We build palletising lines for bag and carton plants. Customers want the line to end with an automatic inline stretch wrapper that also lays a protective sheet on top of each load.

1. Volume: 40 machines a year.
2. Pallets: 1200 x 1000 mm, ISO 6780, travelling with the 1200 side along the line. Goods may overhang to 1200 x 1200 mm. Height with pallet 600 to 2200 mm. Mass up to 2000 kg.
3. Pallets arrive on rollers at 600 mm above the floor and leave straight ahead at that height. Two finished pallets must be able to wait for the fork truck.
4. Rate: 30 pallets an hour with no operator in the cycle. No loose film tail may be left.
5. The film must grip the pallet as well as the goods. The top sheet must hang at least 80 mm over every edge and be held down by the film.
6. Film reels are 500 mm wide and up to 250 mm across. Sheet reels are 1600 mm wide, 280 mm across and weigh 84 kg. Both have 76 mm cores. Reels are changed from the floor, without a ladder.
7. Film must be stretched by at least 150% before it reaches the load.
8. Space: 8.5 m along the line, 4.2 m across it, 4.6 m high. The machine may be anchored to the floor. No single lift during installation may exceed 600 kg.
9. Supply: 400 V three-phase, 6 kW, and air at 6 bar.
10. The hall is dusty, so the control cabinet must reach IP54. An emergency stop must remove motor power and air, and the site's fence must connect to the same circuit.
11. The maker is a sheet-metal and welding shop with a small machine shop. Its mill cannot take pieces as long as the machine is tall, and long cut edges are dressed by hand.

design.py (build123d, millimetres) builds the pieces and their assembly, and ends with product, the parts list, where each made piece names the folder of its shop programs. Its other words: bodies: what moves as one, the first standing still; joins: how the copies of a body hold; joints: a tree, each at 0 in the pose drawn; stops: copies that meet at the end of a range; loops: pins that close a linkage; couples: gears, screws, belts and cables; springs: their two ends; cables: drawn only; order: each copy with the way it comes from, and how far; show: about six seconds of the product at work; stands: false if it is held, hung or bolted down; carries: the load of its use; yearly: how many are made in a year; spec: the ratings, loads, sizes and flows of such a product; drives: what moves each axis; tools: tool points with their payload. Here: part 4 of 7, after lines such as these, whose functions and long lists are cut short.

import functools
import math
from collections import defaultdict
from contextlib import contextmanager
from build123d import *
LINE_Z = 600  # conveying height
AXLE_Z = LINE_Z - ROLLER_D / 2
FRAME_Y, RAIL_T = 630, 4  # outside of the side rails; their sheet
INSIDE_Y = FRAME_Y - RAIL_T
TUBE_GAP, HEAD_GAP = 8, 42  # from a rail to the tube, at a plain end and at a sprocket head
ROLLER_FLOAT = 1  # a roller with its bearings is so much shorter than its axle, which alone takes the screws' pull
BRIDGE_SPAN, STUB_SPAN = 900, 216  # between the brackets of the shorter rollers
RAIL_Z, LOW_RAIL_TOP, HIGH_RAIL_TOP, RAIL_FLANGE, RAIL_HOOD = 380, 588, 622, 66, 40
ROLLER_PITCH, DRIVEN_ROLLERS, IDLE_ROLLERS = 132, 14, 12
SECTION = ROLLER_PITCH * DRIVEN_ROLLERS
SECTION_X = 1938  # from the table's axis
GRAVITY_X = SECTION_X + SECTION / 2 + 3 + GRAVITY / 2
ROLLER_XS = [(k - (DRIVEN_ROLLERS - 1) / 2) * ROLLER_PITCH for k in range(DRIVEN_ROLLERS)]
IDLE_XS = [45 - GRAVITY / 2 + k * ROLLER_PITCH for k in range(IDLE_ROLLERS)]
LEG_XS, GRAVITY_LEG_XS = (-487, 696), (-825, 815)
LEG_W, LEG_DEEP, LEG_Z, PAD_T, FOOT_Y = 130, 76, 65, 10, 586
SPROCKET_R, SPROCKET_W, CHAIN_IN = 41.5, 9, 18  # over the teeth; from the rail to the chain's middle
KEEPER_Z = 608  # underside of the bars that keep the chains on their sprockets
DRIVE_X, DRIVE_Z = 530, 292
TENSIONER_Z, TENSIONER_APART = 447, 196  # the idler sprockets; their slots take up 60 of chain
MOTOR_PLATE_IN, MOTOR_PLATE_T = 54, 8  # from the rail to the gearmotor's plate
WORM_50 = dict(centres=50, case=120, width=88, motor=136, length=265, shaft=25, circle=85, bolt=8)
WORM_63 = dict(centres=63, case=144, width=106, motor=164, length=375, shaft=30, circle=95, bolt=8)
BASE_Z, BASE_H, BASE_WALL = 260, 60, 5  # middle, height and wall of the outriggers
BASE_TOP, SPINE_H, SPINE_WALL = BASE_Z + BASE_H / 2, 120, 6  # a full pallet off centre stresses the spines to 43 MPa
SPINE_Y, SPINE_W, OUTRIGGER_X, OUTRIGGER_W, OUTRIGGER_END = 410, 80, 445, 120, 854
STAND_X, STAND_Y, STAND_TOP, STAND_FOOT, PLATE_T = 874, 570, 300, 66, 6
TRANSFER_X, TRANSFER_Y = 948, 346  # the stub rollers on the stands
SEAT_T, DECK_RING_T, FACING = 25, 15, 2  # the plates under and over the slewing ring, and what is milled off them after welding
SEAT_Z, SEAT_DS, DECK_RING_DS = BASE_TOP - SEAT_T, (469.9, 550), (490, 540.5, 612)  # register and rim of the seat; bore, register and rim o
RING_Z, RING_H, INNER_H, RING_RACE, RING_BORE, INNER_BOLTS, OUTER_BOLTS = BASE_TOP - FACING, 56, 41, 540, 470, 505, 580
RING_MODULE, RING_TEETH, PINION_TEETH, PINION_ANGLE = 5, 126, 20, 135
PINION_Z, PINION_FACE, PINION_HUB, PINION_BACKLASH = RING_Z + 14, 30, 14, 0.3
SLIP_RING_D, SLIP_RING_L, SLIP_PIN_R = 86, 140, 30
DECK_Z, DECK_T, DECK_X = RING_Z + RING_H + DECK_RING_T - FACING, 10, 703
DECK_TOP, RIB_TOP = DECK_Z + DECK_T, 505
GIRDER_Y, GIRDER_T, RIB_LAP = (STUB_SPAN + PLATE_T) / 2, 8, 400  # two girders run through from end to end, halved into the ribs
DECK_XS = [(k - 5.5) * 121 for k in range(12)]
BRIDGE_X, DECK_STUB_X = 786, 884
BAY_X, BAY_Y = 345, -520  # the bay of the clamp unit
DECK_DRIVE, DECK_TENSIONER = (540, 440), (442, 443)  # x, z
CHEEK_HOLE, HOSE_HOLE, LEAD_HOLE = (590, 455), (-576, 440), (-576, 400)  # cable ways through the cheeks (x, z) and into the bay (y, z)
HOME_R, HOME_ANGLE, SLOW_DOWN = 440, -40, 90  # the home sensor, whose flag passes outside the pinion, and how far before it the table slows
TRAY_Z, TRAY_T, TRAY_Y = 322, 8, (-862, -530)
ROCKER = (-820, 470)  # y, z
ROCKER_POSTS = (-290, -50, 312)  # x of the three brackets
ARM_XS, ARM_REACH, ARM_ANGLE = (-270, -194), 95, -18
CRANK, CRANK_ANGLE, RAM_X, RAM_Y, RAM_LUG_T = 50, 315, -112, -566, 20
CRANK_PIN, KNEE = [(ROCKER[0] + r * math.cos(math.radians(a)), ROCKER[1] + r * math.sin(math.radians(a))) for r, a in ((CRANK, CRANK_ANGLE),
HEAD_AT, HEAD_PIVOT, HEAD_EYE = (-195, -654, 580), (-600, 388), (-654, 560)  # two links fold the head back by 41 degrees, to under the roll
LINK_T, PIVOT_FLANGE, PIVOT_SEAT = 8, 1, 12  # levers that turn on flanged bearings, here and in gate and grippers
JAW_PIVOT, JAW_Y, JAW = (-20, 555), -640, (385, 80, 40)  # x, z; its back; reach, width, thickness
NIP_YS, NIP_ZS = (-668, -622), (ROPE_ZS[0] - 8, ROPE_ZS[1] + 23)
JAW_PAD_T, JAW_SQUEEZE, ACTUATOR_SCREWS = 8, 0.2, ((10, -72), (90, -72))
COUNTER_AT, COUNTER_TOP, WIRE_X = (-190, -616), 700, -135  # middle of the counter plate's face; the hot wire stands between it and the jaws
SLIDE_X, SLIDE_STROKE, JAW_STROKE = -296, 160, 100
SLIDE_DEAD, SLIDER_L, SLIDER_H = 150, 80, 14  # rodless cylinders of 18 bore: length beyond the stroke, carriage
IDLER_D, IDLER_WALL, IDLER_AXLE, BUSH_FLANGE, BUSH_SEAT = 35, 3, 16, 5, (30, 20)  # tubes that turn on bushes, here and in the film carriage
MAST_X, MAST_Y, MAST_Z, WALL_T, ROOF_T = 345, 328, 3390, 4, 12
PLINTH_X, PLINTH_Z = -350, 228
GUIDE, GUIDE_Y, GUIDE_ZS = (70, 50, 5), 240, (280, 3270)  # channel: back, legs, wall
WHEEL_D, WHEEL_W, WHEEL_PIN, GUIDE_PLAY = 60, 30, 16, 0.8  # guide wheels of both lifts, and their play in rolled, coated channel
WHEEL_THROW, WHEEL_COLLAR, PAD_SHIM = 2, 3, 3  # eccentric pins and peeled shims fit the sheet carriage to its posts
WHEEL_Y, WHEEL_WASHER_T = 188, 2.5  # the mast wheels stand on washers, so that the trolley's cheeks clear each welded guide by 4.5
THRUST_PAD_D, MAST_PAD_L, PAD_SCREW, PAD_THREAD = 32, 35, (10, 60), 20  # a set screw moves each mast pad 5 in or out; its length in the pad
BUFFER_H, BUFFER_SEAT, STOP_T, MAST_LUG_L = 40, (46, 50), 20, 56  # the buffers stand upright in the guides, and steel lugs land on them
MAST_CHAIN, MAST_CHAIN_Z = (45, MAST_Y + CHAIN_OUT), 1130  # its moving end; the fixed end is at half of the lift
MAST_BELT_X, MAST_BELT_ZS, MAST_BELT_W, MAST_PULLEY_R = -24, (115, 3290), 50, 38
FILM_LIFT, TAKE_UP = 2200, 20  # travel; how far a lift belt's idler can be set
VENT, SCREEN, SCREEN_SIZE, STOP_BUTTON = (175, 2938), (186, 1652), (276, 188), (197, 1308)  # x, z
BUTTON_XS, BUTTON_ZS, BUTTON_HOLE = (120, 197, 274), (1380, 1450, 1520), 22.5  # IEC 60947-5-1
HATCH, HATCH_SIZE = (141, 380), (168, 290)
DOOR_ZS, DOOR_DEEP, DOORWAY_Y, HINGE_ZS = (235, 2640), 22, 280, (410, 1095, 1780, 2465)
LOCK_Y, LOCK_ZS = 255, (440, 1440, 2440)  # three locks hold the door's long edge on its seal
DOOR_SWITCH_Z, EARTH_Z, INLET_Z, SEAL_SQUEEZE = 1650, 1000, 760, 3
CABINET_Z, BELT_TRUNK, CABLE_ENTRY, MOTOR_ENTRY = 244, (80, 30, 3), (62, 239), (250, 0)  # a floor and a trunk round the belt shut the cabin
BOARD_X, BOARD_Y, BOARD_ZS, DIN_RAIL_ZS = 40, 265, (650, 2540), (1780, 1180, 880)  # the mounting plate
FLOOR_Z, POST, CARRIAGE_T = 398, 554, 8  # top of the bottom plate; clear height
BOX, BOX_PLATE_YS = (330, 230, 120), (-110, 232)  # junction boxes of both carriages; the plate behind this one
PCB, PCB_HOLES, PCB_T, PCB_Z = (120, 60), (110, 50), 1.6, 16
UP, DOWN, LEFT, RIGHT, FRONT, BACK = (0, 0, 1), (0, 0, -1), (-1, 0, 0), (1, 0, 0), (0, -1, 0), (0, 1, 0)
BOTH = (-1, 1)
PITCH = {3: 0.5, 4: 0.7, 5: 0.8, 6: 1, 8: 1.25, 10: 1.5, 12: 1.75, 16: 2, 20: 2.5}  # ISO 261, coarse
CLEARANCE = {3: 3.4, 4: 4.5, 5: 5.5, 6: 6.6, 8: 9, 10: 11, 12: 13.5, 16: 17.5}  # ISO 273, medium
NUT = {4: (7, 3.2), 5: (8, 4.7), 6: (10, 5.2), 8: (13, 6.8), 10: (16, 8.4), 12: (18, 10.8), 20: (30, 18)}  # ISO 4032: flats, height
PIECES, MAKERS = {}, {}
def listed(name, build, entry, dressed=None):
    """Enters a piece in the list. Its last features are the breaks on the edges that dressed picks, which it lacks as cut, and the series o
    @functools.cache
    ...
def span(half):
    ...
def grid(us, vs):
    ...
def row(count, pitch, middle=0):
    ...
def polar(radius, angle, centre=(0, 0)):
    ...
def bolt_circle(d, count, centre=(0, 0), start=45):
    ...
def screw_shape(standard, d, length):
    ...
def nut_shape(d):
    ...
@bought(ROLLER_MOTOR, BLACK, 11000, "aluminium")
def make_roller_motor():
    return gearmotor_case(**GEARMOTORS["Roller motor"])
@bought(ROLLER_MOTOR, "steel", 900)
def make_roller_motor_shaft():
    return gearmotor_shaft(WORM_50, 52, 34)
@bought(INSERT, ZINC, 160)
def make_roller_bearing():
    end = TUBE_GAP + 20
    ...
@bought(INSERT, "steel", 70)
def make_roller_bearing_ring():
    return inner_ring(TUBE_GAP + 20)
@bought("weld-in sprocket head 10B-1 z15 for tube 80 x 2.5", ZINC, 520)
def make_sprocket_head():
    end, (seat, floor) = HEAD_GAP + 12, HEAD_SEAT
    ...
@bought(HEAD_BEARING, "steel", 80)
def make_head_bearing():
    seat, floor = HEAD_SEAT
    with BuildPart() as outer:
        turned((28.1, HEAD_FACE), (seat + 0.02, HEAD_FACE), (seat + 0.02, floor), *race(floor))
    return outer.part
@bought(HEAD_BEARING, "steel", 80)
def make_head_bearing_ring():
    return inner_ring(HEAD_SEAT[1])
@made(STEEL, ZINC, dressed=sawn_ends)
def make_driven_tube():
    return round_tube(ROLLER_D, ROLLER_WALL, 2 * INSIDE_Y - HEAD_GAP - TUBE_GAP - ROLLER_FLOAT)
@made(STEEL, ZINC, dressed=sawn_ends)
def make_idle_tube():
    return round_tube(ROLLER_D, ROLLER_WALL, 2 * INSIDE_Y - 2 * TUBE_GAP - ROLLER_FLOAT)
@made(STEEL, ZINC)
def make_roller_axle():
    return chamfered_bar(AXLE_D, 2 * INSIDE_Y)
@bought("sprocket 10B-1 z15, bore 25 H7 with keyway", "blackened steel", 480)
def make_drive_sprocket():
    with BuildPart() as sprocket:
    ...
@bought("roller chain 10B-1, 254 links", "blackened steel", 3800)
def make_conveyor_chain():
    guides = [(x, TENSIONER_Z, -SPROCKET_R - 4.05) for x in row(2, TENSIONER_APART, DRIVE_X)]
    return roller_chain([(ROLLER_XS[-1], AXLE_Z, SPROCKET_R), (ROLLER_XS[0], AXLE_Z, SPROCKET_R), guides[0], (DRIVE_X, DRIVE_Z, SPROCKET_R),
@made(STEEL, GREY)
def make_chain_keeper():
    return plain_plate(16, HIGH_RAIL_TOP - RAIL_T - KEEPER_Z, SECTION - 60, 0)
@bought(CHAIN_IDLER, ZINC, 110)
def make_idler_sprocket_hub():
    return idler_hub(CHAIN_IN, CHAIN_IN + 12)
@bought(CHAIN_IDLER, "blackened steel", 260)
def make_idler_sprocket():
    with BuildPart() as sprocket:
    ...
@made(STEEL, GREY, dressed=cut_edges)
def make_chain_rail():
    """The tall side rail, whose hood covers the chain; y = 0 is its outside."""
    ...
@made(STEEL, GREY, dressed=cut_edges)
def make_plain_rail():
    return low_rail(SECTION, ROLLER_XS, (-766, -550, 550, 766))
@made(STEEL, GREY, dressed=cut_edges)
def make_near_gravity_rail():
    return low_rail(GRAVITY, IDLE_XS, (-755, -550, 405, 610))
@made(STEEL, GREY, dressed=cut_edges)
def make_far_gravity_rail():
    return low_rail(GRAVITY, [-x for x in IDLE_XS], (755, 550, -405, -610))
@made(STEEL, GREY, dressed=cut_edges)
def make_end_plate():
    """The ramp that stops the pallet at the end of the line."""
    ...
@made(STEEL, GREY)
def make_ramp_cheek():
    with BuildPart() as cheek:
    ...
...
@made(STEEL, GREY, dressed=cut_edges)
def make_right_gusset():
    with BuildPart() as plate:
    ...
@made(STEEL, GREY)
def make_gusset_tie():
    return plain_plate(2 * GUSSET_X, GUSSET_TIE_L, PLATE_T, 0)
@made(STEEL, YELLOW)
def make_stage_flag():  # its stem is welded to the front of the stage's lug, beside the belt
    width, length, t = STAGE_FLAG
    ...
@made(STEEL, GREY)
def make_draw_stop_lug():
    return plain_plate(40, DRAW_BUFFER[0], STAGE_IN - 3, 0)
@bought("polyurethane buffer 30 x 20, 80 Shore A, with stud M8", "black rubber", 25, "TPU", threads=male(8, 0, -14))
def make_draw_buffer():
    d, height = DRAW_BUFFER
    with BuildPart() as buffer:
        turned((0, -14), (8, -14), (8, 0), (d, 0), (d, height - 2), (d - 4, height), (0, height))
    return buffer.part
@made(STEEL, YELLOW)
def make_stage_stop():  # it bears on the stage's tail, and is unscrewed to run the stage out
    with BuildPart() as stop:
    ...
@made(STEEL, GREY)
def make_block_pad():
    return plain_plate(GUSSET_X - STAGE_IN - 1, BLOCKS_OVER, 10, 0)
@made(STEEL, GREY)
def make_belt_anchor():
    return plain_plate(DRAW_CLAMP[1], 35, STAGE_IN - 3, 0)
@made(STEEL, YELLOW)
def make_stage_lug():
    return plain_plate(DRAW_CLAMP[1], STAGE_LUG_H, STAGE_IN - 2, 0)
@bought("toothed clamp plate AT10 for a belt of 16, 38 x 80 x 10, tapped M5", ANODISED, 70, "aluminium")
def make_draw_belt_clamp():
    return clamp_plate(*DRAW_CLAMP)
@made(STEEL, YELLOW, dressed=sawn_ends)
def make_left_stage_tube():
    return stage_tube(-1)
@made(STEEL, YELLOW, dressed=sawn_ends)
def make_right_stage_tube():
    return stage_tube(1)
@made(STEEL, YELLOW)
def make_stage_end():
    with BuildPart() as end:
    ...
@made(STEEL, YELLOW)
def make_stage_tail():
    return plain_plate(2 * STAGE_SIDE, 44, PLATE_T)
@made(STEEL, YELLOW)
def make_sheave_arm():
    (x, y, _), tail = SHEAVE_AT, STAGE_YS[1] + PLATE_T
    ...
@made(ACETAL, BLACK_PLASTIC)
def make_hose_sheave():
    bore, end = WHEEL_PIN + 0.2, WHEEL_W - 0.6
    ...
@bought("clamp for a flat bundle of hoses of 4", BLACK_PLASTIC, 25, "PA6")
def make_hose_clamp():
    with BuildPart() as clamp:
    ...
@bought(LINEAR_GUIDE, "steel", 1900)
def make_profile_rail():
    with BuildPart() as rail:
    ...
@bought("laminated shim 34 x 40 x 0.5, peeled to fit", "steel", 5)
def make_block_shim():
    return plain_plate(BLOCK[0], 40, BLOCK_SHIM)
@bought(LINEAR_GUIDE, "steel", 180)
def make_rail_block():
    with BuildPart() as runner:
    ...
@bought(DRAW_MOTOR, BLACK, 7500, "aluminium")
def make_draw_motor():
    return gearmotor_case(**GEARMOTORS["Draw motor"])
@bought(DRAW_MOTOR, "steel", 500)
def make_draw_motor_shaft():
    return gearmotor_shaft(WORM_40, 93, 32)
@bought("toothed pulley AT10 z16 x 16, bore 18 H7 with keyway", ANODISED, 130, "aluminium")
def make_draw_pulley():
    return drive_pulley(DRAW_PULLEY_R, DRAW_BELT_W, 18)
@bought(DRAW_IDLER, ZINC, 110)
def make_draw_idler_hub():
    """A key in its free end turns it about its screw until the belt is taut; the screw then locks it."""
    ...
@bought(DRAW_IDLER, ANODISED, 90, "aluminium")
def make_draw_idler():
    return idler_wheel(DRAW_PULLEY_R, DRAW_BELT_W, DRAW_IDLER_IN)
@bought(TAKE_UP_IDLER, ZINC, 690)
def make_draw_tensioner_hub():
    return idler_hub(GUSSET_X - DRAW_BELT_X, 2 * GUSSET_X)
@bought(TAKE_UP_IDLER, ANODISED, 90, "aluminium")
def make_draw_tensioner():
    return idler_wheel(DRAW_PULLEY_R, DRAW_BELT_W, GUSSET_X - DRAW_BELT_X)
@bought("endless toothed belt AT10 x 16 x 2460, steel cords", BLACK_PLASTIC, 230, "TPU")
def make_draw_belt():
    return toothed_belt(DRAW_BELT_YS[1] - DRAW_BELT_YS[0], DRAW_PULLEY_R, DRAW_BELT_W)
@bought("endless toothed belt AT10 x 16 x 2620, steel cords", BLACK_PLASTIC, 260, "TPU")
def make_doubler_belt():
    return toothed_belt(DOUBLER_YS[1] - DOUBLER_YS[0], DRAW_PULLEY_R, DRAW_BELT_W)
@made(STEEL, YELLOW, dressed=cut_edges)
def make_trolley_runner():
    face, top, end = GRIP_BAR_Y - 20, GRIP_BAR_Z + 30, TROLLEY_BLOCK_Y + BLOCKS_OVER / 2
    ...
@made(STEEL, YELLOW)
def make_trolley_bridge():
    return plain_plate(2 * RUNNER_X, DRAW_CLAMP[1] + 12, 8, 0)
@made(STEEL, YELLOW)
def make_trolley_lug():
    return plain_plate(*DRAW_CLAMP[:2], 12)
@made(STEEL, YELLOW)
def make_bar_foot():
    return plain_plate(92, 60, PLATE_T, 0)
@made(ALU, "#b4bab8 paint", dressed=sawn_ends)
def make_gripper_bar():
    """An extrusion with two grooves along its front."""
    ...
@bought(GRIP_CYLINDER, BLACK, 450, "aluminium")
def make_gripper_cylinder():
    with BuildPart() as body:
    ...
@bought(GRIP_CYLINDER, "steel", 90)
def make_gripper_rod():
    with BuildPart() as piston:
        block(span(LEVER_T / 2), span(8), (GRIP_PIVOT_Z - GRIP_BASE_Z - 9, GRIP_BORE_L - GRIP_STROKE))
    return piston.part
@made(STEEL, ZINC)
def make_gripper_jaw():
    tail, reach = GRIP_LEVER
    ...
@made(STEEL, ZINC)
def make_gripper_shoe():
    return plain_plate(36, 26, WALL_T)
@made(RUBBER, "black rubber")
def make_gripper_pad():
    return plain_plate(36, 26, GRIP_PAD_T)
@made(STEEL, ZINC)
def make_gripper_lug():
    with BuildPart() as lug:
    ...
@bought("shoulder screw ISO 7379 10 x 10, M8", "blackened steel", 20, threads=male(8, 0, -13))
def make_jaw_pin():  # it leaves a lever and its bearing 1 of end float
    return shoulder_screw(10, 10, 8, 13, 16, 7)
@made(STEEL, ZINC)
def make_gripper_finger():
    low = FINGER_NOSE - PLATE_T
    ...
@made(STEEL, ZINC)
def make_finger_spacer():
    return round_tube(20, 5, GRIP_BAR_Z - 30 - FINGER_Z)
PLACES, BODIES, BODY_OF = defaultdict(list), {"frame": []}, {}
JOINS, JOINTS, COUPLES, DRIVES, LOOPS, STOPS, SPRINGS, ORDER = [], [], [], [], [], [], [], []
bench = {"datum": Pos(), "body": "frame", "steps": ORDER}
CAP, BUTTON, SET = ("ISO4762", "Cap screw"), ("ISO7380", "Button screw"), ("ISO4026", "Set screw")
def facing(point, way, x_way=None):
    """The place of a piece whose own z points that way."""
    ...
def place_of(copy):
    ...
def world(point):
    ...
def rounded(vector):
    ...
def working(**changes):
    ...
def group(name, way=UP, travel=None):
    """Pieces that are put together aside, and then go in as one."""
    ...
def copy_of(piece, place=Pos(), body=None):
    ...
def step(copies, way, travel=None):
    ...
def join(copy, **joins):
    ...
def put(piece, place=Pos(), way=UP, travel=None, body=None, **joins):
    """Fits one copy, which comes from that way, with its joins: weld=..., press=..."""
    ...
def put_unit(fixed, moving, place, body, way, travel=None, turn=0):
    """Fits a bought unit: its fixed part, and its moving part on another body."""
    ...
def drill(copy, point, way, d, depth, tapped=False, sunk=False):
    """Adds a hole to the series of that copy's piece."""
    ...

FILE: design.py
def nuts(d, points, way, travel=None, path=None):
    name = f"Nut M{d}"
    if name not in PIECES:
        listed(name, lambda: nut_shape(d), {"bought": f"ISO4032 M{d}"})
    return step([copy_of(name, facing(point, way)) for point in points], path or way, travel or 2 * d)


def screw_name(kind, d, length):
    name = f"{kind[1]} M{d}x{length}"
    if name not in PIECES:
        listed(name, lambda: screw_shape(kind[0], d, length), {"bought": f"{kind[0]} M{d}x{length}"})
    return name


def screws(kind, d, length, heads, way, through, grip, into=None, travel=None, nut_path=None):
    """Screws that come from that way, pass a grip of clearance holes, and end in a tapped copy or in nuts. All take medium threadlocker."""
    name, inward = screw_name(kind, d, length), -Vector(way)
    for head in map(Vector, heads):
        for copy in [through] if isinstance(through, str) else through:
            drill(copy, head, inward, CLEARANCE[d], grip)
        if into:
            drill(into, head + inward * grip, inward, d, math.ceil(length - grip + 2 * PITCH[d]), True)
    copies = step([copy_of(name, Plane(head, z_dir=way).location) for head in heads], travel if isinstance(travel, list) else way, travel or length + 1)
    if not into:
        nuts(d, [Vector(head) + inward * grip for head in heads], inward, path=nut_path)
    return copies


def set_screw(hub, shaft_d, z, d=6, length=8):
    """A set screw in a hub, opposite its keyway; its tip bears on the shaft."""
    plane = Plane(bench["datum"].inverse() * place_of(hub))
    with working(body=BODY_OF[hub]):
        name = screw_name(SET, d, length)
        head = plane.from_local_coords((-shaft_d / 2 - length, 0, z))
        drill(hub, head - plane.x_dir * length, plane.x_dir, d, 2 * length + d / 2, True)
        step([copy_of(name, Plane(head, z_dir=-plane.x_dir).location)], -plane.x_dir, 2 * length + 1)


def joint(name, kind, point, axis, on=None, **more):
    """A joint; the body that it moves has the same name."""
    JOINTS.append({"name": name, "type": kind, "on": on or bench["body"], "moves": name, "at": world(point), "axis": axis, **more})
    return name


def couple(follows, drive, follower, driver, **more):
    COUPLES.append({"follows": follows, "drive": drive, "between": [follower, driver], **more})


def driven(name, by, rated, peak, speed, brake=False):
    DRIVES.append({"joint": name, "by": list(by), "rated": rated, "peak": peak, "speed": speed, "brake": brake})


def copies(name):
    return [place * MAKERS[name]() for place in PLACES[name]]


def fit_roller(name, x, ends, tube, axle, chain=False, way=UP):
    """A roller from the first end to the second; a sprocket head is at the first. The tube's ends are swaged over the inserts. Gives head, tube and axle."""
    across = Vector(0, math.copysign(1, ends[1] - ends[0]), 0)
    first, second = facing((x, ends[0], AXLE_Z), across), facing((x, ends[1], AXLE_Z), -across) * Pos(0, 0, ROLLER_FLOAT)
    joint(name, "hinge", (x, ends[0], AXLE_Z), BACK)
    with group(name, way):
        shell = put(tube, first * Pos(0, 0, HEAD_GAP if chain else TUBE_GAP), body=name)
        head = put("Sprocket head", first, -across, body=name, weld=shell) if chain else shell
        kind = "Head bearing" if chain else "Roller bearing"
        join(head, **{"press" if chain else "crimp": put_unit(kind + " ring", kind, first, name, -across)[1]})
        join(shell, crimp=put_unit("Roller bearing ring", "Roller bearing", second, name, across)[1])
        shaft = put(axle, first, across)
    return head, shell, shaft


def screw_axle(roller, x, y, way, plate, t):
    screws(BUTTON, 10, 25, [(x, y + way[1] * t, AXLE_Z)], way, plate, t, roller[2])


def fit_idle_roller(name, x, ends, tube, axle, plates, t):
    roller = fit_roller(name, x, ends, tube, axle)
    for y, way, plate in zip(ends, (FRONT, BACK), plates):
        screw_axle(roller, x, y, way, plate, t)


def fit_gearmotor(piece, worm, place, plate, grip, body, way=None, travel=None, turn=0, first_bolt=45):
    """A gearmotor with its flange on a plate, screwed from the shaft's side."""
    plane = Plane(place)
    joint(body, "hinge", plane.origin, rounded(plane.z_dir))
    unit = put_unit(piece, piece + " shaft", place, body, way or -plane.z_dir, travel, turn)
    heads = [plane.from_local_coords((u, v, grip)) for u, v in bolt_circle(worm["circle"], 4, start=first_bolt)]
    screws(CAP, worm["bolt"], 5 * math.ceil((grip + 11) / 5), heads, plane.z_dir, plate, grip, unit[0])
    return unit


def fit_tensioner(name, point, way, t, way_in=None):
    """An idler sprocket, screwed through a slot."""
    hub, sprocket = fit_belt_idler(name, "Idler sprocket", point, way, way_in)
    screws(BUTTON, 10, 25, [Vector(point) - Vector(way) * t], -Vector(way), [], t, hub)
    return sprocket


def fit_stand(name, x):
    """Two legs and their tie, on levelling feet. Gives the caps that the rails are screwed to, and the tie."""
    caps = []
    with group(name):
        tie, soles = put("Cross tie", Pos(x, 0, 0)), []
        for s in BOTH:
            place = Pos(x, s * FRAME_Y, 0) * Rot(0, 0, 90 + 90 * s)
            leg = put("Leg", place, (0, s, 0), weld=tie)
            caps.append(put("Leg cap", place * Pos(0, 0, RAIL_Z - PAD_T), weld=leg))
            soles.append(put("Leg sole", place * Pos(0, 0, LEG_Z), DOWN, weld=leg))
        for s, sole in zip(BOTH, soles):
            drill(sole, (x, s * FOOT_Y, LEG_Z), UP, 20, PAD_T, True)
            with group(f"{name} foot {s:+}", DOWN):
                put("Levelling foot", Pos(x, s * FOOT_Y, 0))
                nuts(20, [(x, s * FOOT_Y, LEG_Z - NUT[20][1])], UP, 90)
    return caps + [tie]


def screw_rail(rail, s, stands, xs):
    for x, caps in zip(xs, stands):
        screws(CAP, 8, 16, [(x + dx, s * (FRAME_Y - 52), RAIL_Z + RAIL_T) for dx in span(30)], UP, rail, RAIL_T, caps[s > 0])


def fit_conveyor(name, toward):
    """A driven section; toward is the way along x to the table."""
    near, far = Pos(0, -FRAME_Y, 0), Pos(0, FRAME_Y, 0) * Rot(0, 0, 180)
    plate_y = MOTOR_PLATE_IN - INSIDE_Y
    with working(datum=Pos(-toward * SECTION_X, 0, 0)), group(name + " conveyor"):
        stands = [fit_stand(f"{name} stand {k + 1}", x) for k, x in enumerate(LEG_XS)]
        fit_sensor("Photocell", Pos(5 * ROLLER_PITCH, 0, RAIL_Z) * Rot(0, 0, 90), stands[1][2])  # looks up between two rollers
        with group(name + " chain rail"):
            rail = put("Chain rail", near)
            put("Chain keeper", facing((30 - SECTION / 2, CHAIN_IN - INSIDE_Y, (HIGH_RAIL_TOP - RAIL_T + KEEPER_Z) / 2), RIGHT), BACK, weld=rail)
            plate = put("Motor plate", Pos(DRIVE_X, plate_y, DRIVE_Z), DOWN, weld=rail)
            put("Rail nose", Pos(toward * SECTION / 2, RAIL_T / 2 - FRAME_Y, 0) * Rot(0, 0, 90 - 90 * toward), (toward, 0, 0), weld=rail)
        screw_rail(rail, -1, stands, LEG_XS)
        idlers = [fit_tensioner(f"{name} idler {k + 1}", (x, -INSIDE_Y, TENSIONER_Z), BACK, RAIL_T) for k, x in enumerate(row(2, TENSIONER_APART, DRIVE_X))]
        flange = facing((DRIVE_X, plate_y + MOTOR_PLATE_T, DRIVE_Z), FRONT, LEFT)
        motor = fit_gearmotor("Roller motor", WORM_50, flange, plate, MOTOR_PLATE_T, name, travel=80)
        sprocket = put("Drive sprocket", flange * Pos(0, 0, MOTOR_PLATE_IN + MOTOR_PLATE_T - CHAIN_IN), FRONT, body=name)
        set_screw(sprocket, 25, -19)
        driven(name, motor, 80, 130, 282)
        screw_rail(put("Plain rail", far), 1, stands, LEG_XS)
        rollers = []
        for k, x in enumerate(ROLLER_XS):
            rollers.append(fit_roller(f"{name} roller {k + 1}", x, span(INSIDE_Y), "Driven tube", "Roller axle", True, [(SECTION / 2 + 120 - x, 0, 0)]))
            for way in FRONT, BACK:
                screw_axle(rollers[-1], x, way[1] * INSIDE_Y, way, rail if way == FRONT else [], RAIL_T)
        chain = put("Conveyor chain", Pos(0, CHAIN_IN - INSIDE_Y, 0), "threaded")
        for head, _, _ in rollers:
            couple(BODY_OF[head], name, head, sprocket, belt=chain)
        for idler in idlers:
            couple(BODY_OF[idler], name, idler, sprocket, belt=chain, crossed=True)
        spots = [(DRIVE_X + dx, DRIVE_Z - 52) for dx in span(50)]
        for x, z in spots:
            put("Guard spacer", facing((x, plate_y, z), FRONT), FRONT)
        guard = put("Drive guard", Pos(DRIVE_X, 1.5 - FRAME_Y, DRIVE_Z), FRONT)
        screws(CAP, 8, 75, [(x, -FRAME_Y, z) for x, z in spots], FRONT, guard, MOTOR_PLATE_IN + RAIL_T, plate)


def fit_gravity_section():
    with working(datum=Pos(GRAVITY_X, 0, 0)), group("gravity conveyor"):
        stands = [fit_stand(f"gravity stand {k + 1}", x) for k, x in enumerate(GRAVITY_LEG_XS)]
        with group("gravity frame"):
            ramp = put("End plate")
            rails = [put("Near gravity rail", Pos(0, -FRAME_Y, 0), FRONT, weld=ramp), put("Far gravity rail", Pos(0, FRAME_Y, 0) * Rot(0, 0, 180), BACK, weld=ramp)]
            for y, rail in zip((-INSIDE_Y, FRAME_Y), rails):
                put("Ramp cheek", Pos(0, y, 0), weld=rail)
            full = Pos(IDLE_XS[-5] + ROLLER_PITCH / 2, 0, RAIL_Z + RAIL_T)  # a pallet gets here while it is still driven, and holds back the next
            fit_sensor("Photocell", full * Pos(0, 0, PLATE_T) * Rot(0, 0, 90), put("Sensor bar", full, weld=rails))
        for s, rail in zip(BOTH, rails):
            screw_rail(rail, s, stands, GRAVITY_LEG_XS)
        for k, x in enumerate(IDLE_XS):
            fit_idle_roller(f"gravity roller {k + 1}", x, span(INSIDE_Y), "Idle tube", "Roller axle", ([], []), RAIL_T)


def fit_sensor(piece, place, host, way=None, length=10, reach=None):
    plane = Plane(place)
    copy = put(piece, place, way or plane.z_dir, 25)
    screws(BUTTON, 4, length, [plane.from_local_coords((u, 0, 4)) for u in span(27)], plane.z_dir, copy, 4, host, reach)


def fit_eye_pin(point, way, host, travel=30, piece="Eye pin"):
    put(piece, facing(point, way), way, travel, BODY_OF[host])
    drill(host, point, -Vector(way), 8, 15, True)


def fit_pivot_bearing(point, way, lever):
    """Presses a flanged bearing into a lever; the flange lies on the face, at that point, into which the pin goes."""
    drill(lever, Vector(point) + Vector(way) * PIVOT_FLANGE, way, PIVOT_SEAT, LINK_T)
    put("Pivot bearing", facing(point, way), -Vector(way), 12, press=lever)


def fit_bushes(tube, place, between):
    """Presses a flanged bush into each end of a tube."""
    plane = Plane(place)
    put("Flanged bush", place, -plane.z_dir, 30, press=tube)
    put("Flanged bush", place * Pos(0, 0, between) * Rot(180, 0, 0), plane.z_dir, 30, press=tube)


def fit_idler(name, piece, place, between, way, travel=None):
    plane = Plane(place)
    with working(body=joint(name, "hinge", plane.origin, rounded(plane.z_dir))), group(name, way, travel):
        fit_bushes(put(piece, place * Pos(0, 0, BUSH_FLANGE)), place, between)


def bracket_pair(piece, s, x, ends, host):
    """Two brackets for a short roller, welded to the end of the base or deck on side s."""
    return [put(piece, Pos(s * x, y + PLATE_T * (k - (s < 0)), 0) * Rot(0, 0, 90 - 90 * s), (s, 0, 0), weld=host) for k, y in enumerate(ends)]


def fit_table_base():
    transfers = []
    with group("table base"):
        spines = [put("Base spine", facing((-STAND_X, -SPINE_Y, BASE_TOP - SPINE_H / 2), RIGHT))]
        bars = [put("Base crossbar", facing((s * OUTRIGGER_X, SPINE_W / 2 - SPINE_Y, SEAT_Z - BASE_H / 2), BACK), weld=spines) for s in BOTH]
        spines.append(put("Base spine", facing((-STAND_X, SPINE_Y, BASE_TOP - SPINE_H / 2), RIGHT), BACK, weld=bars))
        for s, (t, spine) in grid(BOTH, list(zip(BOTH, spines))):
            arm = put("Outrigger", facing((s * OUTRIGGER_X, t * (SPINE_Y + SPINE_W / 2), BASE_Z), (0, t, 0)), weld=spine)
            put("Outrigger flange", facing((s * OUTRIGGER_X, t * OUTRIGGER_END, BASE_Z), (0, t, 0), (-t, 0, 0)), weld=arm)
            put("Jacking lug", facing((s * (OUTRIGGER_X + OUTRIGGER_W / 2 + 23), t * 520, BASE_Z - 8), FRONT), (s, 0, 0), weld=arm)
        seat = put("Ring seat", Pos(0, 0, SEAT_Z), weld=spines + bars)
        for s in BOTH:
            stand = put("Table stand", Pos(s * STAND_X, 0, 0) * Rot(0, 0, 90 - 90 * s), (s, 0, 0), weld=spines)
            for ends in (-TRANSFER_Y - STUB_SPAN, -TRANSFER_Y), (TRANSFER_Y, TRANSFER_Y + STUB_SPAN):
                transfers.append((s * TRANSFER_X, ends, bracket_pair("Transfer bracket", s, TRANSFER_X, ends, stand)))
        phase = (PINION_ANGLE + 180) % (360 / PINION_TEETH)
        motor = fit_gearmotor("Table motor", WORM_63, Pos(*PINION_AT, SEAT_Z), seat, SEAT_T, "table pinion", turn=phase, first_bolt=0)
    pinion = put("Table pinion", Pos(*PINION_AT, PINION_Z) * Rot(0, 0, phase), body="table pinion")
    set_screw(pinion, WORM_63["shaft"], PINION_FACE + PINION_HUB / 2)
    joint("turntable", "hinge", (0, 0, RING_Z), UP)
    inner, gear = put_unit("Slewing inner ring", "Slewing gear ring", Pos(0, 0, RING_Z), "turntable", UP, turn=PINION_ANGLE + 180 / RING_TEETH)
    screws(CAP, 10, 55, [(x, y, RING_Z + INNER_H) for x, y in bolt_circle(INNER_BOLTS, 12)], UP, inner, INNER_H, seat)
    couple("table pinion", "turntable", pinion, gear, ratio=-RING_TEETH / PINION_TEETH)
    driven("turntable", motor, 550, 900, 90, brake=True)
    stator, _ = put_unit("Slip ring", "Slip ring rotor", Pos(0, 0, BASE_TOP), "turntable", UP)
    screws(CAP, 6, 16, [(x, y, BASE_TOP + 6) for x, y in bolt_circle(107, 3, start=30)], UP, stator, 6, seat)
    for angle in HOME_ANGLE + SLOW_DOWN, HOME_ANGLE:
        fit_sensor("Proximity sensor", Pos(*polar(HOME_R, angle), BASE_TOP) * Rot(0, 0, angle + 90), seat)
    box_x, box_y = 772, -SPINE_Y - SPINE_W / 2
    box = put("Terminal box", facing((box_x, box_y, BASE_Z - 10), FRONT), FRONT)
    screws(BUTTON, 5, 10, [(box_x + dx, box_y - 4, BASE_Z) for dx in span(81)], FRONT, box, 4, spines[0])
    for k, (x, ends, brackets) in enumerate(transfers):
        fit_idle_roller(f"transfer roller {k + 1}", x, ends, "Stub tube", "Stub axle", brackets, PLATE_T)
    return gear


def fit_deck(gear):
    plate_y, short_rollers = INSIDE_Y - MOTOR_PLATE_IN, []
    with group("deck frame"):
        plate = put("Deck plate", Pos(0, 0, DECK_Z))
        ring = put("Deck ring", facing((0, 0, DECK_Z), DOWN), DOWN, weld=plate)
        for x, y in bolt_circle(sum(DECK_RING_DS[:2]) // 2, 4):
            drill(ring, (x, y, DECK_Z - DECK_RING_T), UP, CLEARANCE[8], DECK_RING_T)  # for the milling fixture
        for x, y in bolt_circle(515, 4, start=0):  # they hold the deck on the mill
            for piece in plate, ring:
                drill(piece, (x, y, DECK_TOP), DOWN, CLEARANCE[8], DECK_T + DECK_RING_T)
        put("Home flag", facing((*polar(HOME_R, HOME_ANGLE), DECK_Z), DOWN, (*polar(1, HOME_ANGLE + 90), 0)), DOWN, weld=plate)
        mount = put("Deck motor plate", Pos(DECK_DRIVE[0], plate_y, DECK_DRIVE[1]), weld=plate)
        ribs = [put("Deck rib", Pos(s * (BAY_X + PLATE_T / 2), 0, 0), weld=plate) for s in BOTH]
        ends = [put("Deck end", Pos(s * (DECK_X - PLATE_T / 2), 0, 0), weld=plate) for s in BOTH]
        girders = [put("Deck girder", Pos(0, y, 0), weld=[plate, *ribs, *ends]) for y in span(GIRDER_Y)]
        wall = put("Bay wall", Pos(0, BAY_Y, 0), weld=[plate, *ribs])
        far = put("Deck chain side", Pos(0, INSIDE_Y + PLATE_T, 0), weld=[plate, *ends])
        for x in span(150):
            put("Deck gusset", Pos(x, 0, 0), weld=[plate, far, girders[1]])
        cheeks = [put(f"{hand} deck cheek", Pos(0, -INSIDE_Y, 0), FRONT, weld=pair) for hand, pair in zip(("Left", "Right"), zip(ribs, ends))]
        for s, end in zip(BOTH, ends):
            for kind, x, between in ("Bridge", BRIDGE_X, BRIDGE_SPAN), ("Stub", DECK_STUB_X, STUB_SPAN):
                short_rollers.append((kind, s * x, span(between / 2), bracket_pair(kind + " bracket", s, x, span(between / 2), end)))
    screws(CAP, 12, 45, [(x, y, DECK_TOP) for x, y in bolt_circle(OUTER_BOLTS, 12)], UP, [plate, ring], DECK_TOP - RING_Z - RING_H, gear)
    with group("slip ring driver"):
        driver = put("Slip ring driver", Pos(SLIP_PIN_R, 0, DECK_TOP))
        put("Small cable bush", Pos(SLIP_PIN_R, 0, DECK_TOP + PLATE_T), press=driver)
    screws(BUTTON, 5, 16, [(x, 0, DECK_TOP + PLATE_T) for x in (80, 108)], UP, driver, PLATE_T, plate)

    fit_sensor("Photocell", Pos(PALLET[0] / 2 + 5, -20, DECK_TOP), plate)  # looks up between two rollers and centres the pallet
    outside = INSIDE_Y + PLATE_T
    idler = fit_tensioner("deck idler", (DECK_TENSIONER[0], INSIDE_Y, DECK_TENSIONER[1]), FRONT, PLATE_T, UP)
    flange = facing((DECK_DRIVE[0], plate_y - MOTOR_PLATE_T, DECK_DRIVE[1]), BACK, LEFT)
    motor = fit_gearmotor("Roller motor", WORM_50, flange, mount, MOTOR_PLATE_T, "deck rollers", UP)
    sprocket = put("Drive sprocket", flange * Pos(0, 0, MOTOR_PLATE_IN + MOTOR_PLATE_T - CHAIN_IN), BACK, body="deck rollers")
    set_screw(sprocket, 25, -19)
    driven("deck rollers", motor, 80, 130, 282)
    rollers = []
    for k, x in enumerate(DECK_XS):
        y, near, tube, axle = (BAY_Y, wall, "Bay tube", "Bay axle") if abs(x) < BAY_X else (-INSIDE_Y, [], "Driven tube", "Roller axle")
        rollers.append(fit_roller(f"deck roller {k + 1}", x, (INSIDE_Y, y), tube, axle, True))
        screw_axle(rollers[-1], x, INSIDE_Y, BACK, far, PLATE_T)
        screw_axle(rollers[-1], x, y, FRONT, near, PLATE_T)
    chain = put("Deck chain", Pos(0, INSIDE_Y - CHAIN_IN, 0), "threaded")
    for head, _, _ in rollers:
        couple(BODY_OF[head], "deck rollers", head, sprocket, belt=chain)
    couple("deck idler", "deck rollers", idler, sprocket, belt=chain, crossed=True)
    with group("deck chain hood"):
        hood = put("Deck chain hood", Pos(0, outside, 0))
        put("Deck chain keeper", facing((-DECK_X, INSIDE_Y - CHAIN_IN, KEEPER_Z + 12.5), RIGHT), DOWN, weld=hood)
    screws(BUTTON, 6, 10, [(x, outside + 3, 580) for x in row(3, 605)], BACK, hood, 3, far)
    lid = put("Sprocket lid", facing((DECK_DRIVE[0], outside, DECK_DRIVE[1]), BACK), BACK)
    screws(BUTTON, 6, 10, [(DECK_DRIVE[0] + dx, outside + 3, DECK_DRIVE[1]) for dx in span(67)], BACK, lid, 3, far)
    for k, (kind, x, between, brackets) in enumerate(short_rollers):
        fit_idle_roller(f"deck end roller {k + 1}", x, between, kind + " tube", kind + " axle", brackets, PLATE_T)

    put("Cable bush", facing((-CHEEK_HOLE[0], -outside, CHEEK_HOLE[1]), FRONT), FRONT, press=cheeks[0])  # a grommet holds by its lip
    valves = Vector(-435, -outside, 470)
    island = put("Valve island", facing(valves, FRONT), FRONT)
    with group("valve cover", FRONT):
        cover = put("Valve cover", Pos(valves))
        put("Valve cover top", Pos(valves + (0, 0, 52)), weld=cover)
    screws(CAP, 5, 75, [valves + (dx, -68, 0) for dx in span(61)], FRONT, [cover, island], 68, cheeks[0])
    fit_clamp_unit(ribs)


def fit_clamp_unit(ribs):
    """The unit is narrower than its bay. It is screwed to the left rib, and peeled shims fill the gap at the right one."""
    grips, spots = (TRAY_T, TRAY_T + PAD_SHIM), grid((-602, -550), (395, 482))
    with group("clamp unit", FRONT, 400):
        tray = put("Clamp tray", Pos(0, 0, TRAY_Z))
        hangers = [put("Tray hanger", Pos(s * (BAY_X - grip + TRAY_T / 2), 0, 0), weld=tray) for s, grip in zip(BOTH, grips)]
        for piece, x in zip(("Left rocker bracket", "Rocker post", "Right rocker bracket"), ROCKER_POSTS):
            put(piece, Pos(x, *ROCKER), weld=tray)
        lug = put("Ram lug", Pos(RAM_X - 8, RAM_Y, CRANK_PIN[1]), weld=tray)
        mount = put("Actuator plate", Pos(JAW_PIVOT[0], JAW_Y + 95, JAW_PIVOT[1]), weld=tray)
        fit_swing_jaw(mount)
        fit_cutter(lug)
        fit_fixed_jaw(tray)

        foot, middle = Vector(SLIDE_X, COUNTER_AT[1] - SLIDER_H, TRAY_Z), SLIDE_STROKE + SLIDE_DEAD / 2
        joint("counter plate", "slide", foot, UP, range=[-SLIDE_STROKE, 0])
        with group("counter slide"):
            slide = put_unit("Counter slide", "Counter slider", Pos(foot), "counter plate", UP)
            with working(body="counter plate"):
                heads = [foot + (dx, SLIDER_H + TRAY_T, middle + dz) for dx, dz in grid(span(11), span(12))]
                screws(BUTTON, 5, 16, heads, BACK, put("Counter plate", Pos(*COUNTER_AT, 0), BACK), TRAY_T, slide[1])
        screws(BUTTON, 6, 20, [foot + (dx, -14, -TRAY_T) for dx in span(10)], DOWN, tray, TRAY_T, slide[0])
        driven("counter plate", slide, 130, 150, 300)
    step([copy_of("Pad shim", facing((BAY_X, y, z), LEFT)) for y, z in spots], FRONT, 400)
    for s, hanger, rib, grip, length in zip(BOTH, hangers, ribs, grips, (16, 20)):
        screws(CAP, 6, length, [(s * (BAY_X - grip), y, z) for y, z in spots], (-s, 0, 0), hanger, grip, rib)
    for hole in HOSE_HOLE, LEAD_HOLE:
        put("Cable bush", facing((-BAY_X - PLATE_T, *hole), LEFT), LEFT, 20, press=ribs[0])


def fit_cutter(lug):
    """The cylinder turns the rocker, whose two arms and links stand the head up against the counter plate, with 130 N."""
    eye_x, rear, head_at = RAM_X - 8, (RAM_X, RAM_Y, CRANK_PIN[1]), Vector(HEAD_AT)
    with working(body=joint("cutter cylinder", "hinge", rear, RIGHT)):
        joint("cutter rod", "slide", rear, FRONT)
        ram = put_unit("Cutter cylinder", "Cutter cylinder rod", facing(rear, FRONT), "cutter rod", UP)
    fit_eye_pin((eye_x, *rear[1:]), RIGHT, lug)

    start, between = facing((ROCKER_POSTS[0] + TRAY_T, *ROCKER), RIGHT), ROCKER_POSTS[1] - ROCKER_POSTS[0] - TRAY_T
    with working(body=joint("cutter arm", "hinge", start.position, LEFT, range=[0, 90])), group("cutter arm", UP):
        tube = put("Rocker tube", start * Pos(0, 0, BUSH_FLANGE))
        arms = [put("Cutter arm", facing((x, *ROCKER), RIGHT) * Rot(0, 0, ARM_ANGLE), RIGHT, weld=tube) for x in ARM_XS]
        crank = put("Cutter crank", facing((eye_x - TRAY_T, *ROCKER), RIGHT) * Rot(0, 0, CRANK_ANGLE), RIGHT, weld=tube)
        fit_bushes(tube, start, between)
    driven("cutter arm", ram, 20, 26, 90)
    fit_eye_pin((eye_x, *CRANK_PIN), RIGHT, crank)
    LOOPS.append({"between": ["cutter rod", "cutter arm"], "at": world((RAM_X, *CRANK_PIN)), "axis": RIGHT})
    fit_idler("tail roller", "Tail roller", facing((ROCKER_POSTS[1] + TRAY_T, *ROCKER), RIGHT), ROCKER_POSTS[2] - ROCKER_POSTS[1] - TRAY_T, FRONT)
    screws(CAP, 8, 20, [(ROCKER_POSTS[0], *ROCKER)], LEFT, [], TRAY_T, put("Rocker axle", start, RIGHT, 650))

    pivot = Vector(eye_x - RAM_LUG_T, *HEAD_PIVOT)
    with working(body=joint("head post", "hinge", pivot, RIGHT)), group("sealing head"):
        post = put("Head post", Pos(pivot - (PIVOT_FLANGE, 0, 0)))
        shelf = put("Cutter shelf", Pos(head_at), weld=post)
        eyes = [put("Head lug", Pos(x, *HEAD_EYE), DOWN, weld=shelf) for x in ARM_XS]
        fit_pivot_bearing(pivot, LEFT, post)
        head = put("Sealing head", Pos(head_at + (0, 0, PLATE_T)))
        screws(BUTTON, 5, 25, [head_at + (dx, -4, PLATE_T + 16) for dx in (-52, -22)], UP, head, 16, shelf)
    fit_eye_pin(pivot, LEFT, lug, piece="Jaw pin")
    for name, x, arm, eye in zip(("left link", "right link"), ARM_XS, arms, eyes):
        ends = [Vector(x + TRAY_T, *end) for end in (KNEE, HEAD_EYE)]
        with working(body=joint(name, "hinge", ends[0], RIGHT, "cutter arm")), group(name, RIGHT, 20):
            link = put("Cutter link", facing(ends[0] + (PIVOT_FLANGE, 0, 0), RIGHT, tuple(ends[1] - ends[0])))
            for end in ends:
                fit_pivot_bearing(end, RIGHT, link)
        for end, host in zip(ends, (arm, eye)):
            fit_eye_pin(end, RIGHT, host, 62 if host == eyes[1] else 24, "Jaw pin")
        LOOPS.append({"between": [name, "head post"], "at": world(ends[1]), "axis": RIGHT})


def fit_fixed_jaw(tray):
    anvil = Pos(JAW_PIVOT[0] - JAW[2] / 2 - JAW_PAD_T + JAW_SQUEEZE, 0, 0)
    foot = Vector(anvil.position.X - 19, NIP_YS[1] + SLIDER_H, TRAY_Z)
    joint("jaw lift", "slide", foot, UP, range=[-JAW_STROKE, 0])
    with group("jaw slide"):
        slide = put_unit("Jaw slide", "Jaw slider", Pos(foot) * Rot(0, 0, 180), "jaw lift", UP)
        with working(body="jaw lift"):
            fixed = put("Fixed jaw", anvil, FRONT)
            screws(CAP, 4, 35, [foot + (10, -SLIDER_H - 29, z) for z in row(3, 28, JAW_STROKE + SLIDE_DEAD / 2)], FRONT, fixed, 29, slide[1])
            put("Jaw pad", anvil, RIGHT, glue=fixed)
    screws(BUTTON, 6, 20, [foot + (dx, 14, -TRAY_T) for dx in span(10)], DOWN, tray, TRAY_T, slide[0])
    driven("jaw lift", slide, 130, 150, 300)


def fit_swing_jaw(mount):
    """It pinches the rope on the fixed jaw with 170 N, and bends it round both their edges."""
    (pivot_x, pivot_z), actuator_y = JAW_PIVOT, JAW_Y + 95
    joint("film clamp", "hinge", (pivot_x, JAW_Y, pivot_z), FRONT, range=[0, 90])
    actuator = put_unit("Clamp actuator", "Clamp actuator flange", facing((pivot_x, actuator_y, pivot_z), FRONT), "film clamp", UP)
    screws(CAP, 6, 80, [(pivot_x + dx, actuator_y - 71, pivot_z + dz) for dx, dz in ACTUATOR_SCREWS], FRONT, actuator[0], 71, mount)
    with working(body="film clamp"):
        jaw = put("Swing jaw", Pos(pivot_x, JAW_Y, pivot_z), FRONT)
        for x in 170, 230:
            drill(jaw, (x, JAW_Y - 16, pivot_z + JAW[2] / 2), DOWN, 14, JAW[2])
        screws(CAP, 6, 40, [(pivot_x + dx, JAW_Y - 30, pivot_z + dz) for dx, dz in grid(span(7), span(9))], FRONT, jaw, 30, actuator[1])
    driven("film clamp", actuator, 17, 20, 90)


def fit_load():
    pallet = put("Pallet", Pos(0, 0, LINE_Z))
    put("Cartons", Pos(0, 0, LINE_Z + PALLET[2]), rests=pallet)


def fit_wheel(name, point, way, host, t, piece="Guide wheel", washer=False):
    """A wheel on a shoulder screw in a tapped plate; behind a thin one stands a lock nut."""
    seat = facing(point, way)
    if washer:
        put("Wheel washer", seat, way, 40)
        seat = seat * Pos(0, 0, WHEEL_WASHER_T)
    joint(name, "hinge", seat.position, way)
    wheel = put(piece, seat * Pos(0, 0, 0.3), way, 40, name)
    put("Wheel pin", seat, way, 50)
    drill(host, point, -Vector(way), 12, t, True)
    if t < 12:
        nuts(12, [Vector(point) - Vector(way) * t], -Vector(way))
    return wheel


def fit_eccentric_wheel(name, point, way, host, t):
    """Its pin is turned until the wheel meets its track, and then locked by the nut."""
    stud = Vector(point) - (0, 0, WHEEL_THROW)
    put_unit("Eccentric pin", "Eccentric wheel", facing(stud, way, UP), joint(name, "hinge", point, way), way, 50)
    drill(host, stud, -Vector(way), 12.5, t)
    nuts(12, [stud - Vector(way) * t], -Vector(way))


def fit_portal_pad(point, way, host):
    put("Pad shim", facing(point, way), way, 40)
    put("Portal thrust pad", facing(point, way) * Pos(0, 0, PAD_SHIM), way, 40)
    fit_eye_pin(point, way, host, 90)


def fit_mast_pad(s, z, cheek):
    """A nut jams the pad on its set screw. With the carriage in its guides, the screw sets the pad to a feeler of 0.4, and the nut behind the cheek locks it."""
    (d, length), out, inward = PAD_SCREW, (0, s, 0), (0, -s, 0)
    at = lambda y: (-GUIDE[0] / 2, s * y, z)
    seat = GUIDE_Y - GUIDE[2] - GUIDE_PLAY / 2 - MAST_PAD_L
    drill(cheek, at(TROLLEY_CHEEK_Y), inward, d, TROLLEY_CHEEK_T, True)
    put(screw_name(SET, d, length), facing(at(seat + PAD_THREAD - length), inward), out, length)
    nuts(d, [at(TROLLEY_CHEEK_Y - TROLLEY_CHEEK_T)], inward)
    nuts(d, [at(seat - NUT[d][1])], out, 40)
    drill(put("Mast thrust pad", facing(at(seat), out), out, 40), at(seat), out, d, PAD_THREAD + 2 * PITCH[d], True)


def fit_buffer(point, way, up, host, t):
    """A buffer on a seat that is screwed to a wall. The point is on that wall, level with the buffer's tip."""
    way, up = Vector(way), Vector(up)
    foot = Vector(point) - up * BUFFER_H
    middle = foot + way * BUFFER_SEAT[0] / 2
    with group(f"buffer {len(PLACES['Buffer']) + 1}", way, 100):
        seat = put("Buffer seat", facing(middle, -up, tuple(way)))
        put("Buffer", facing(middle, up), up, 30)
    drill(seat, middle, -up, 8, STOP_T, True)
    screws(BUTTON, 8, 20, [foot - way * t - up * STOP_T / 2 + way.cross(up) * aside for aside in span(16)], -way, host, t, seat)


def fit_chain_end(point, way, host):
    place = Plane(point, x_dir=Vector(way).cross(Vector(UP)), z_dir=way)
    screws(BUTTON, 5, 10, [place.from_local_coords((u, 0, 5)) for u in span(26)], way, put("Energy chain end", place.location, way, 25), 5, host)


def jack_lug(axle, way, toward, host):
    """A lug beside an idler's axle, welded to what carries the axle; its end stands 23 from it."""
    return put("Jack lug", facing(Vector(axle) + Vector(way) * 24 + Vector(toward) * 3, way), -Vector(toward), 50, weld=host)


def jack_screw(axle, way, lug):
    screws(CAP, 10, 35, [Vector(axle) + Vector(way) * 47], way, [], 11, lug)


def by_doorway(way):
    """The way to a side wall, inside the mast."""
    return [rounded(Vector(way) * 100), (300, 0, 0)]


def earth_stud(point, way, host, t, path=None):
    inward = -Vector(way)
    put("Earth lock washer", facing(Vector(point) + inward * t, inward), path or inward, 30)
    put("Earth lug", facing(Vector(point) + inward * (t + 1), inward, DOWN), path or inward, 30)
    screws(BUTTON, 6, 20, [point], way, host, t + 2)


def fit_cable_clamp(point, way, host, path=None):
    put("Cable clamp", facing(point, way, DOWN), path or way, 30, glue=host)


def fit_panel_device(piece, point, way, t=WALL_T, nut_travel=70):
    copy = put(piece, facing(point, way), way, 80)
    put("Ring nut", facing(Vector(point) - Vector(way) * t, -Vector(way)), -Vector(way), nut_travel)
    return copy


def fit_belt_idler(name, piece, point, way, travel_way=None):
    joint(name, "hinge", point, way)
    return put_unit(piece + " hub", piece, facing(point, way), name, travel_way or way, 100)


def fit_junction_box(name, place, host):
    """An enclosure with its glands and sensor board."""
    plane = Plane(place)
    spots = lambda points, z: [plane.from_local_coords((u, v, z)) for u, v in points]
    with group(name):
        box = put("Junction box", place)
        for point in spots(grid([-BOX[0] / 2], BOX_GLAND_YS), BOX_GLAND_Z):
            fit_panel_device("Cable gland", point, -plane.x_dir, nut_travel=12)
        board = put("Sensor board", place * Pos(0, 0, PCB_Z), plane.z_dir)
        screws(CAP, 3, 8, spots(grid(span(PCB_HOLES[0] / 2), span(PCB_HOLES[1] / 2)), PCB_Z + PCB_T), plane.z_dir, board, PCB_T, box)
    screws(BUTTON, 4, 8, spots(grid(span(130), span(60)), 4), plane.z_dir, box, 4, host, travel=130)
    screws(BUTTON, 5, 16, spots(ENCLOSURE_SCREWS, BOX[2]), plane.z_dir, put("Junction box lid", place * Pos(0, 0, BOX[2] - 6), plane.z_dir), 6, box)

def fit_mast():
    low, high = [(MAST_BELT_X, 0, z) for z in MAST_BELT_ZS]
    flange = facing(Vector(low) + (0, LIFT_MOTOR_Y, 0), FRONT)
    with group("mast"):
        plinth = put("Plinth cover")
        mount = put("Lift motor plate", Pos(flange.position), DOWN, weld=plinth)
        face = put("Mast face", weld=plinth)
        spots = grid(span(BOARD_Y - 20), (BOARD_ZS[0] + 40, 1600, BOARD_ZS[1] - 40))
        bosses = [(put("Plate boss", facing((WALL_T, y, z), RIGHT), RIGHT, weld=face), y, z) for y, z in spots]
        # The guides are clamped to three gauge bars while they are stitch-welded, which keeps them parallel within 0.5
        guides = [put("Mast guide", Pos(-GUIDE[0] / 2, s * GUIDE_Y, GUIDE_ZS[0]) * Rot(0, 0, 90 + 90 * s), LEFT, weld=face) for s in BOTH]
        put("Face rib", Pos(-4, 178, GUIDE_ZS[0]), LEFT, weld=face)
        trunk = put("Belt trunk", Pos(WALL_T + BELT_TRUNK[1], 0, PLINTH_Z) * Rot(0, 0, 90), RIGHT, weld=face)
        put("Slot cover", facing((WALL_T, *FACE_SLOT), RIGHT), RIGHT, weld=face)
        floor = put("Cabinet floor", Pos(0, 0, CABINET_Z), RIGHT, weld=[face, trunk])
        brackets = [put("Pulley bracket", Pos(0, s * (70 + PLATE_T / 2), high[2]), LEFT, weld=face) for s in BOTH]
        jacks = [(Vector(high) + (0, y, 0), DOWN) for y in span(55)]
        lugs = [jack_lug(*jack, RIGHT, bracket) for jack, bracket in zip(jacks, brackets)]
        walls = [put(piece, Pos(0, s * MAST_Y, 0), (0, s, 0), weld=[face, plinth, floor]) for s, piece in zip(BOTH, ("Mast panel side", "Mast line side"))]
        join(mount, weld=walls[0])
        back = put("Mast back", Pos(MAST_X, 0, 0), RIGHT, weld=walls)
        roof = put("Mast roof", Pos(MAST_X / 2, 0, MAST_Z - ROOF_T), weld=[face, back, *walls])
        motor = fit_gearmotor("Film lift motor", WORM_50, flange, mount, MOTOR_PLATE_T, "film lift pulley", [(0, 92, 0), (0, 0, -300)])
        pulley = put("Mast pulley", facing(low, FRONT), [(0, -90, 0), (0, 0, -200)], body="film lift pulley")
        set_screw(pulley, 25, -MAST_BELT_W / 2 - 9)
    for x, y in grid((25, MAST_X - 25), span(MAST_Y - 25)):
        put("Lifting eye", Pos(x, y, MAST_Z) * Rot(0, 0, -45))
        drill(roof, (x, y, MAST_Z), DOWN, 12, ROOF_T, True)
    screws(BUTTON, 10, 25, [(MAST_X / 2, 180, MAST_Z)], UP, [], 0, roof)  # blanks the thread for a beacon
    for s, guide in zip(BOTH, guides):
        fit_buffer((-GUIDE[0] / 2, s * (GUIDE_Y - GUIDE[2]), TROLLEY_CHEEK_ZS[0] - STOP_T), (0, -s, 0), UP, guide, GUIDE[2])
    for z in LIMIT_ZS:
        fit_sensor("Proximity sensor", facing((0, LIMIT_Y, z), LEFT, UP), face)
        put("Small cable bush", facing((0, SENSOR_HOLE_Y, z), LEFT), LEFT, 20, press=face)

    with working(body=joint("film lift", "slide", (-GUIDE[0] / 2, 0, FLOOR_Z), UP, range=[0, FILM_LIFT])), group("film carriage", UP, 3100):
        clamp = fit_film_carriage()
    for s, guide in zip(BOTH, guides):
        fit_buffer((-GUIDE[0] / 2, s * (GUIDE_Y - GUIDE[2]), TROLLEY_CHEEK_ZS[1] + STOP_T + FILM_LIFT), (0, -s, 0), DOWN, guide, GUIDE[2])
    hub, idler = fit_belt_idler("film lift idler", "Mast idler", Vector(high) + (0, -70, 0), BACK, LEFT)
    for s, jack, lug in zip(BOTH, jacks, lugs):
        screws(CAP, 10, 35, [Vector(high) + (0, s * (70 + PLATE_T), 0)], (0, s, 0), [], PLATE_T, hub)
        jack_screw(*jack, lug)
    belt = put("Mast belt", facing(low, FRONT, UP), "threaded")
    couple("film lift idler", "film lift pulley", idler, pulley, belt=belt)
    couple("film lift pulley", "film lift", pulley, clamp, belt=belt)
    driven("film lift", motor, 2300, 3600, 92, brake=True)
    fit_chain_end((LOOP_HOLE[0], MAST_Y, MAST_CHAIN_Z + FILM_LIFT / 2), BACK, walls[1])
    fit_cabinet(walls, back, floor, bosses)


def fit_door_lock(name, keyhole):
    lock = put_unit("Door lock", "Door lock wing", facing(keyhole, RIGHT), name, RIGHT)
    put("Ring nut", facing(keyhole - (2, 0, 0), LEFT), LEFT)
    with working(body=joint(name, "hinge", keyhole, RIGHT, range=[0, 90], holds_by=lock)):
        put("Door lock tongue", facing(keyhole - (LOCK_GRIP, 0, 0), LEFT), LEFT)
        screws(BUTTON, 5, 10, [keyhole - (LOCK_GRIP + 4, 0, 0)], LEFT, [], 0.5, lock[1])


def fit_cabinet(walls, back, floor, bosses):
    near, far = walls
    outside = lambda x, z, out=0: (x, -MAST_Y - out, z)
    fan = put("Cabinet fan", facing(outside(*VENT, -WALL_T), BACK), [(0, 100, 0), (0, 0, -450), (300, 0, 0)])
    screws(BUTTON, 4, 12, [outside(VENT[0] + dx, VENT[1] + dz) for dx, dz in grid(span(72), span(72))], FRONT, near, WALL_T, fan)
    inlet = put("Inlet filter", facing((VENT[0], INNER_Y, INLET_Z), FRONT), by_doorway(FRONT))
    screws(BUTTON, 4, 12, [(VENT[0] + dx, MAST_Y, INLET_Z + dz) for dx, dz in grid(span(72), span(72))], BACK, far, WALL_T, inlet)
    entry = put("Cable entry", Pos(*CABLE_ENTRY, CABINET_Z), [(0, 0, 100), (0, -100, 0), (400, 0, 0)])
    screws(BUTTON, 4, 10, [(CABLE_ENTRY[0], y, CABINET_Z + 5) for y in row(2, 74, CABLE_ENTRY[1])], UP, entry, 5, floor)
    put("Small cable bush", Pos(*MOTOR_ENTRY, CABINET_Z), [(0, 0, 100), (200, 0, 0)], press=floor)
    with group("switchgear", RIGHT, 400):
        plate, x = put("Mounting plate", Pos(BOARD_X, 0, 0)), BOARD_X + WALL_T
        for y, z in grid(row(4, 110), (2060, 2360)):
            screws(BUTTON, 4, 10, [(x + 4, y, z + dz) for dz in span(84)], RIGHT, put("Inverter", facing((x, y, z), RIGHT), RIGHT), 4, plate)
        for y, z in grid(span(110), [2500]):
            screws(BUTTON, 4, 10, [(x + 4, y + dy, z) for dy in span(92)], RIGHT, put("Braking resistor", facing((x, y, z), RIGHT), RIGHT), 4, plate)
        devices = ((("Plc", -90), ("Safety relay", 60), ("Fuse block", 110), ("Power supply", 175)),
                   (("Circuit breaker", 150), ("Contactor", 60), ("Contactor", 0), ("Heater relay", -70)), (("Terminal strip", 0),))
        for z, on_rail in zip(DIN_RAIL_ZS, devices):
            rail = put("Din rail", facing((x, 0, z), RIGHT), RIGHT)
            screws(BUTTON, 4, 8, [(x + 1, y, z) for y in span(218)], RIGHT, rail, 1, plate)
            for piece, y in on_rail:
                put(piece, facing((x, y, z), RIGHT), RIGHT, snap=rail)
        for z in 1030, 1910, 2210:
            screws(BUTTON, 4, 8, [(x + 2, y, z) for y in span(180)], RIGHT, put("Wiring duct", facing((x, 0, z), RIGHT), RIGHT), 2, plate)
    for boss, y, z in bosses:
        screws(CAP, 8, 16, [(x, y, z)], RIGHT, plate, WALL_T, boss)

    for piece, column in zip(("Green button", "Red button", "Selector"), BUTTON_XS):
        for z in BUTTON_ZS:
            fit_panel_device(piece, outside(column, z), FRONT)
    put("Stop disc", facing(outside(*STOP_BUTTON), FRONT), FRONT)
    fit_panel_device("Emergency stop", outside(*STOP_BUTTON, 1), FRONT, WALL_T + 1)
    screen = put("Touch panel", facing(outside(*SCREEN), FRONT), FRONT)
    screws(BUTTON, 4, 12, [outside(SCREEN[0] + dx, SCREEN[1] + dz, -WALL_T) for dx, dz in grid(span(127), span(60))], BACK, near, WALL_T, screen, travel=100)
    hatch = put("Service hatch", facing(outside(*HATCH), FRONT), FRONT)
    screws(BUTTON, 4, 8, [outside(HATCH[0] + dx, HATCH[1] + dz, 2) for dx, dz in grid(span(73), span(120))], FRONT, hatch, 2, near)
    fit_panel_device("Main switch", (MAIN_SWITCH[0], MAST_Y, MAIN_SWITCH[1]), BACK)
    for gland_x, z in *GLANDS, LOOP_HOLE:
        fit_panel_device("Cable gland", (gland_x, MAST_Y, z), BACK)
    air = put("Air unit", facing((175, MAST_Y, 330), BACK, LEFT), BACK, 50)
    screws(BUTTON, 6, 20, [(175 + dx, MAST_Y + 4, 330) for dx in span(61)], BACK, [air, far], 4 + WALL_T, nut_path=by_doorway(FRONT))
    earth_stud((200, MAST_Y, EARTH_Z), BACK, far, WALL_T, by_doorway(FRONT))
    fit_cable_clamp((250, -INNER_Y, EARTH_Z - 60), BACK, near, by_doorway(BACK))

    behind_frame = [(-45, 0, 0), *by_doorway(FRONT)]
    fit_sensor("Door switch", facing((MAST_X - WALL_T, DOORWAY_Y + 14, DOOR_SWITCH_Z), LEFT, UP), back, behind_frame, reach=behind_frame)
    pin = (MAST_X, -MAST_Y - 10)
    locks = {f"door lock {k + 1}": Vector(MAST_X + DOOR_DEEP, LOCK_Y, z) for k, z in enumerate(LOCK_ZS)}
    joint("door", "hinge", (*pin, DOOR_ZS[0]), DOWN, range=[0, 120], after=dict.fromkeys(locks, 90), holds_by="hand")
    with group("door", [(0, -20, 0), (300, 0, 0)]):
        with working(body="door"):
            door = put("Cabinet door", Pos(MAST_X, 0, 0))
            for z in DOOR_ZS[0], DOOR_ZS[1] - 2:
                put("Door end", Pos(MAST_X, 0, z), LEFT, weld=door)
            put("Door seal", Pos(MAST_X, 0, 0), LEFT, glue=door)
            earth_stud((MAST_X + DOOR_DEEP, -240, EARTH_Z), RIGHT, door, 2)
            fit_cable_clamp((MAST_X + DOOR_DEEP - 2, -240, EARTH_Z - 60), LEFT, door)
            for name, keyhole in locks.items():
                fit_door_lock(name, keyhole)
        leaves = []
        for z in HINGE_ZS:
            fixed, moving = put_unit("Hinge frame leaf", "Hinge door leaf", Pos(*pin, z), "door", FRONT)
            leaves.append(fixed)
            with working(body="door"):
                screws(CAP, 4, 16, [outside(MAST_X + 13, z + dz, 7) for dz in span(24)], FRONT, [moving, door], 9)
    for z, leaf in zip(HINGE_ZS, leaves):
        screws(CAP, 4, 12, [outside(MAST_X - 16, z + dz, 7) for dz in span(20)], FRONT, leaf, 7, near)


def fit_post(piece, x, y, z, plate, t=CARRIAGE_T):
    """A rod that stands on a plate, screwed from below."""
    post = put(piece, Pos(x, y, z), UP, 700)
    screws(BUTTON, 8, 20, [(x, y, z - t)], DOWN, plate, t, post)
    return post
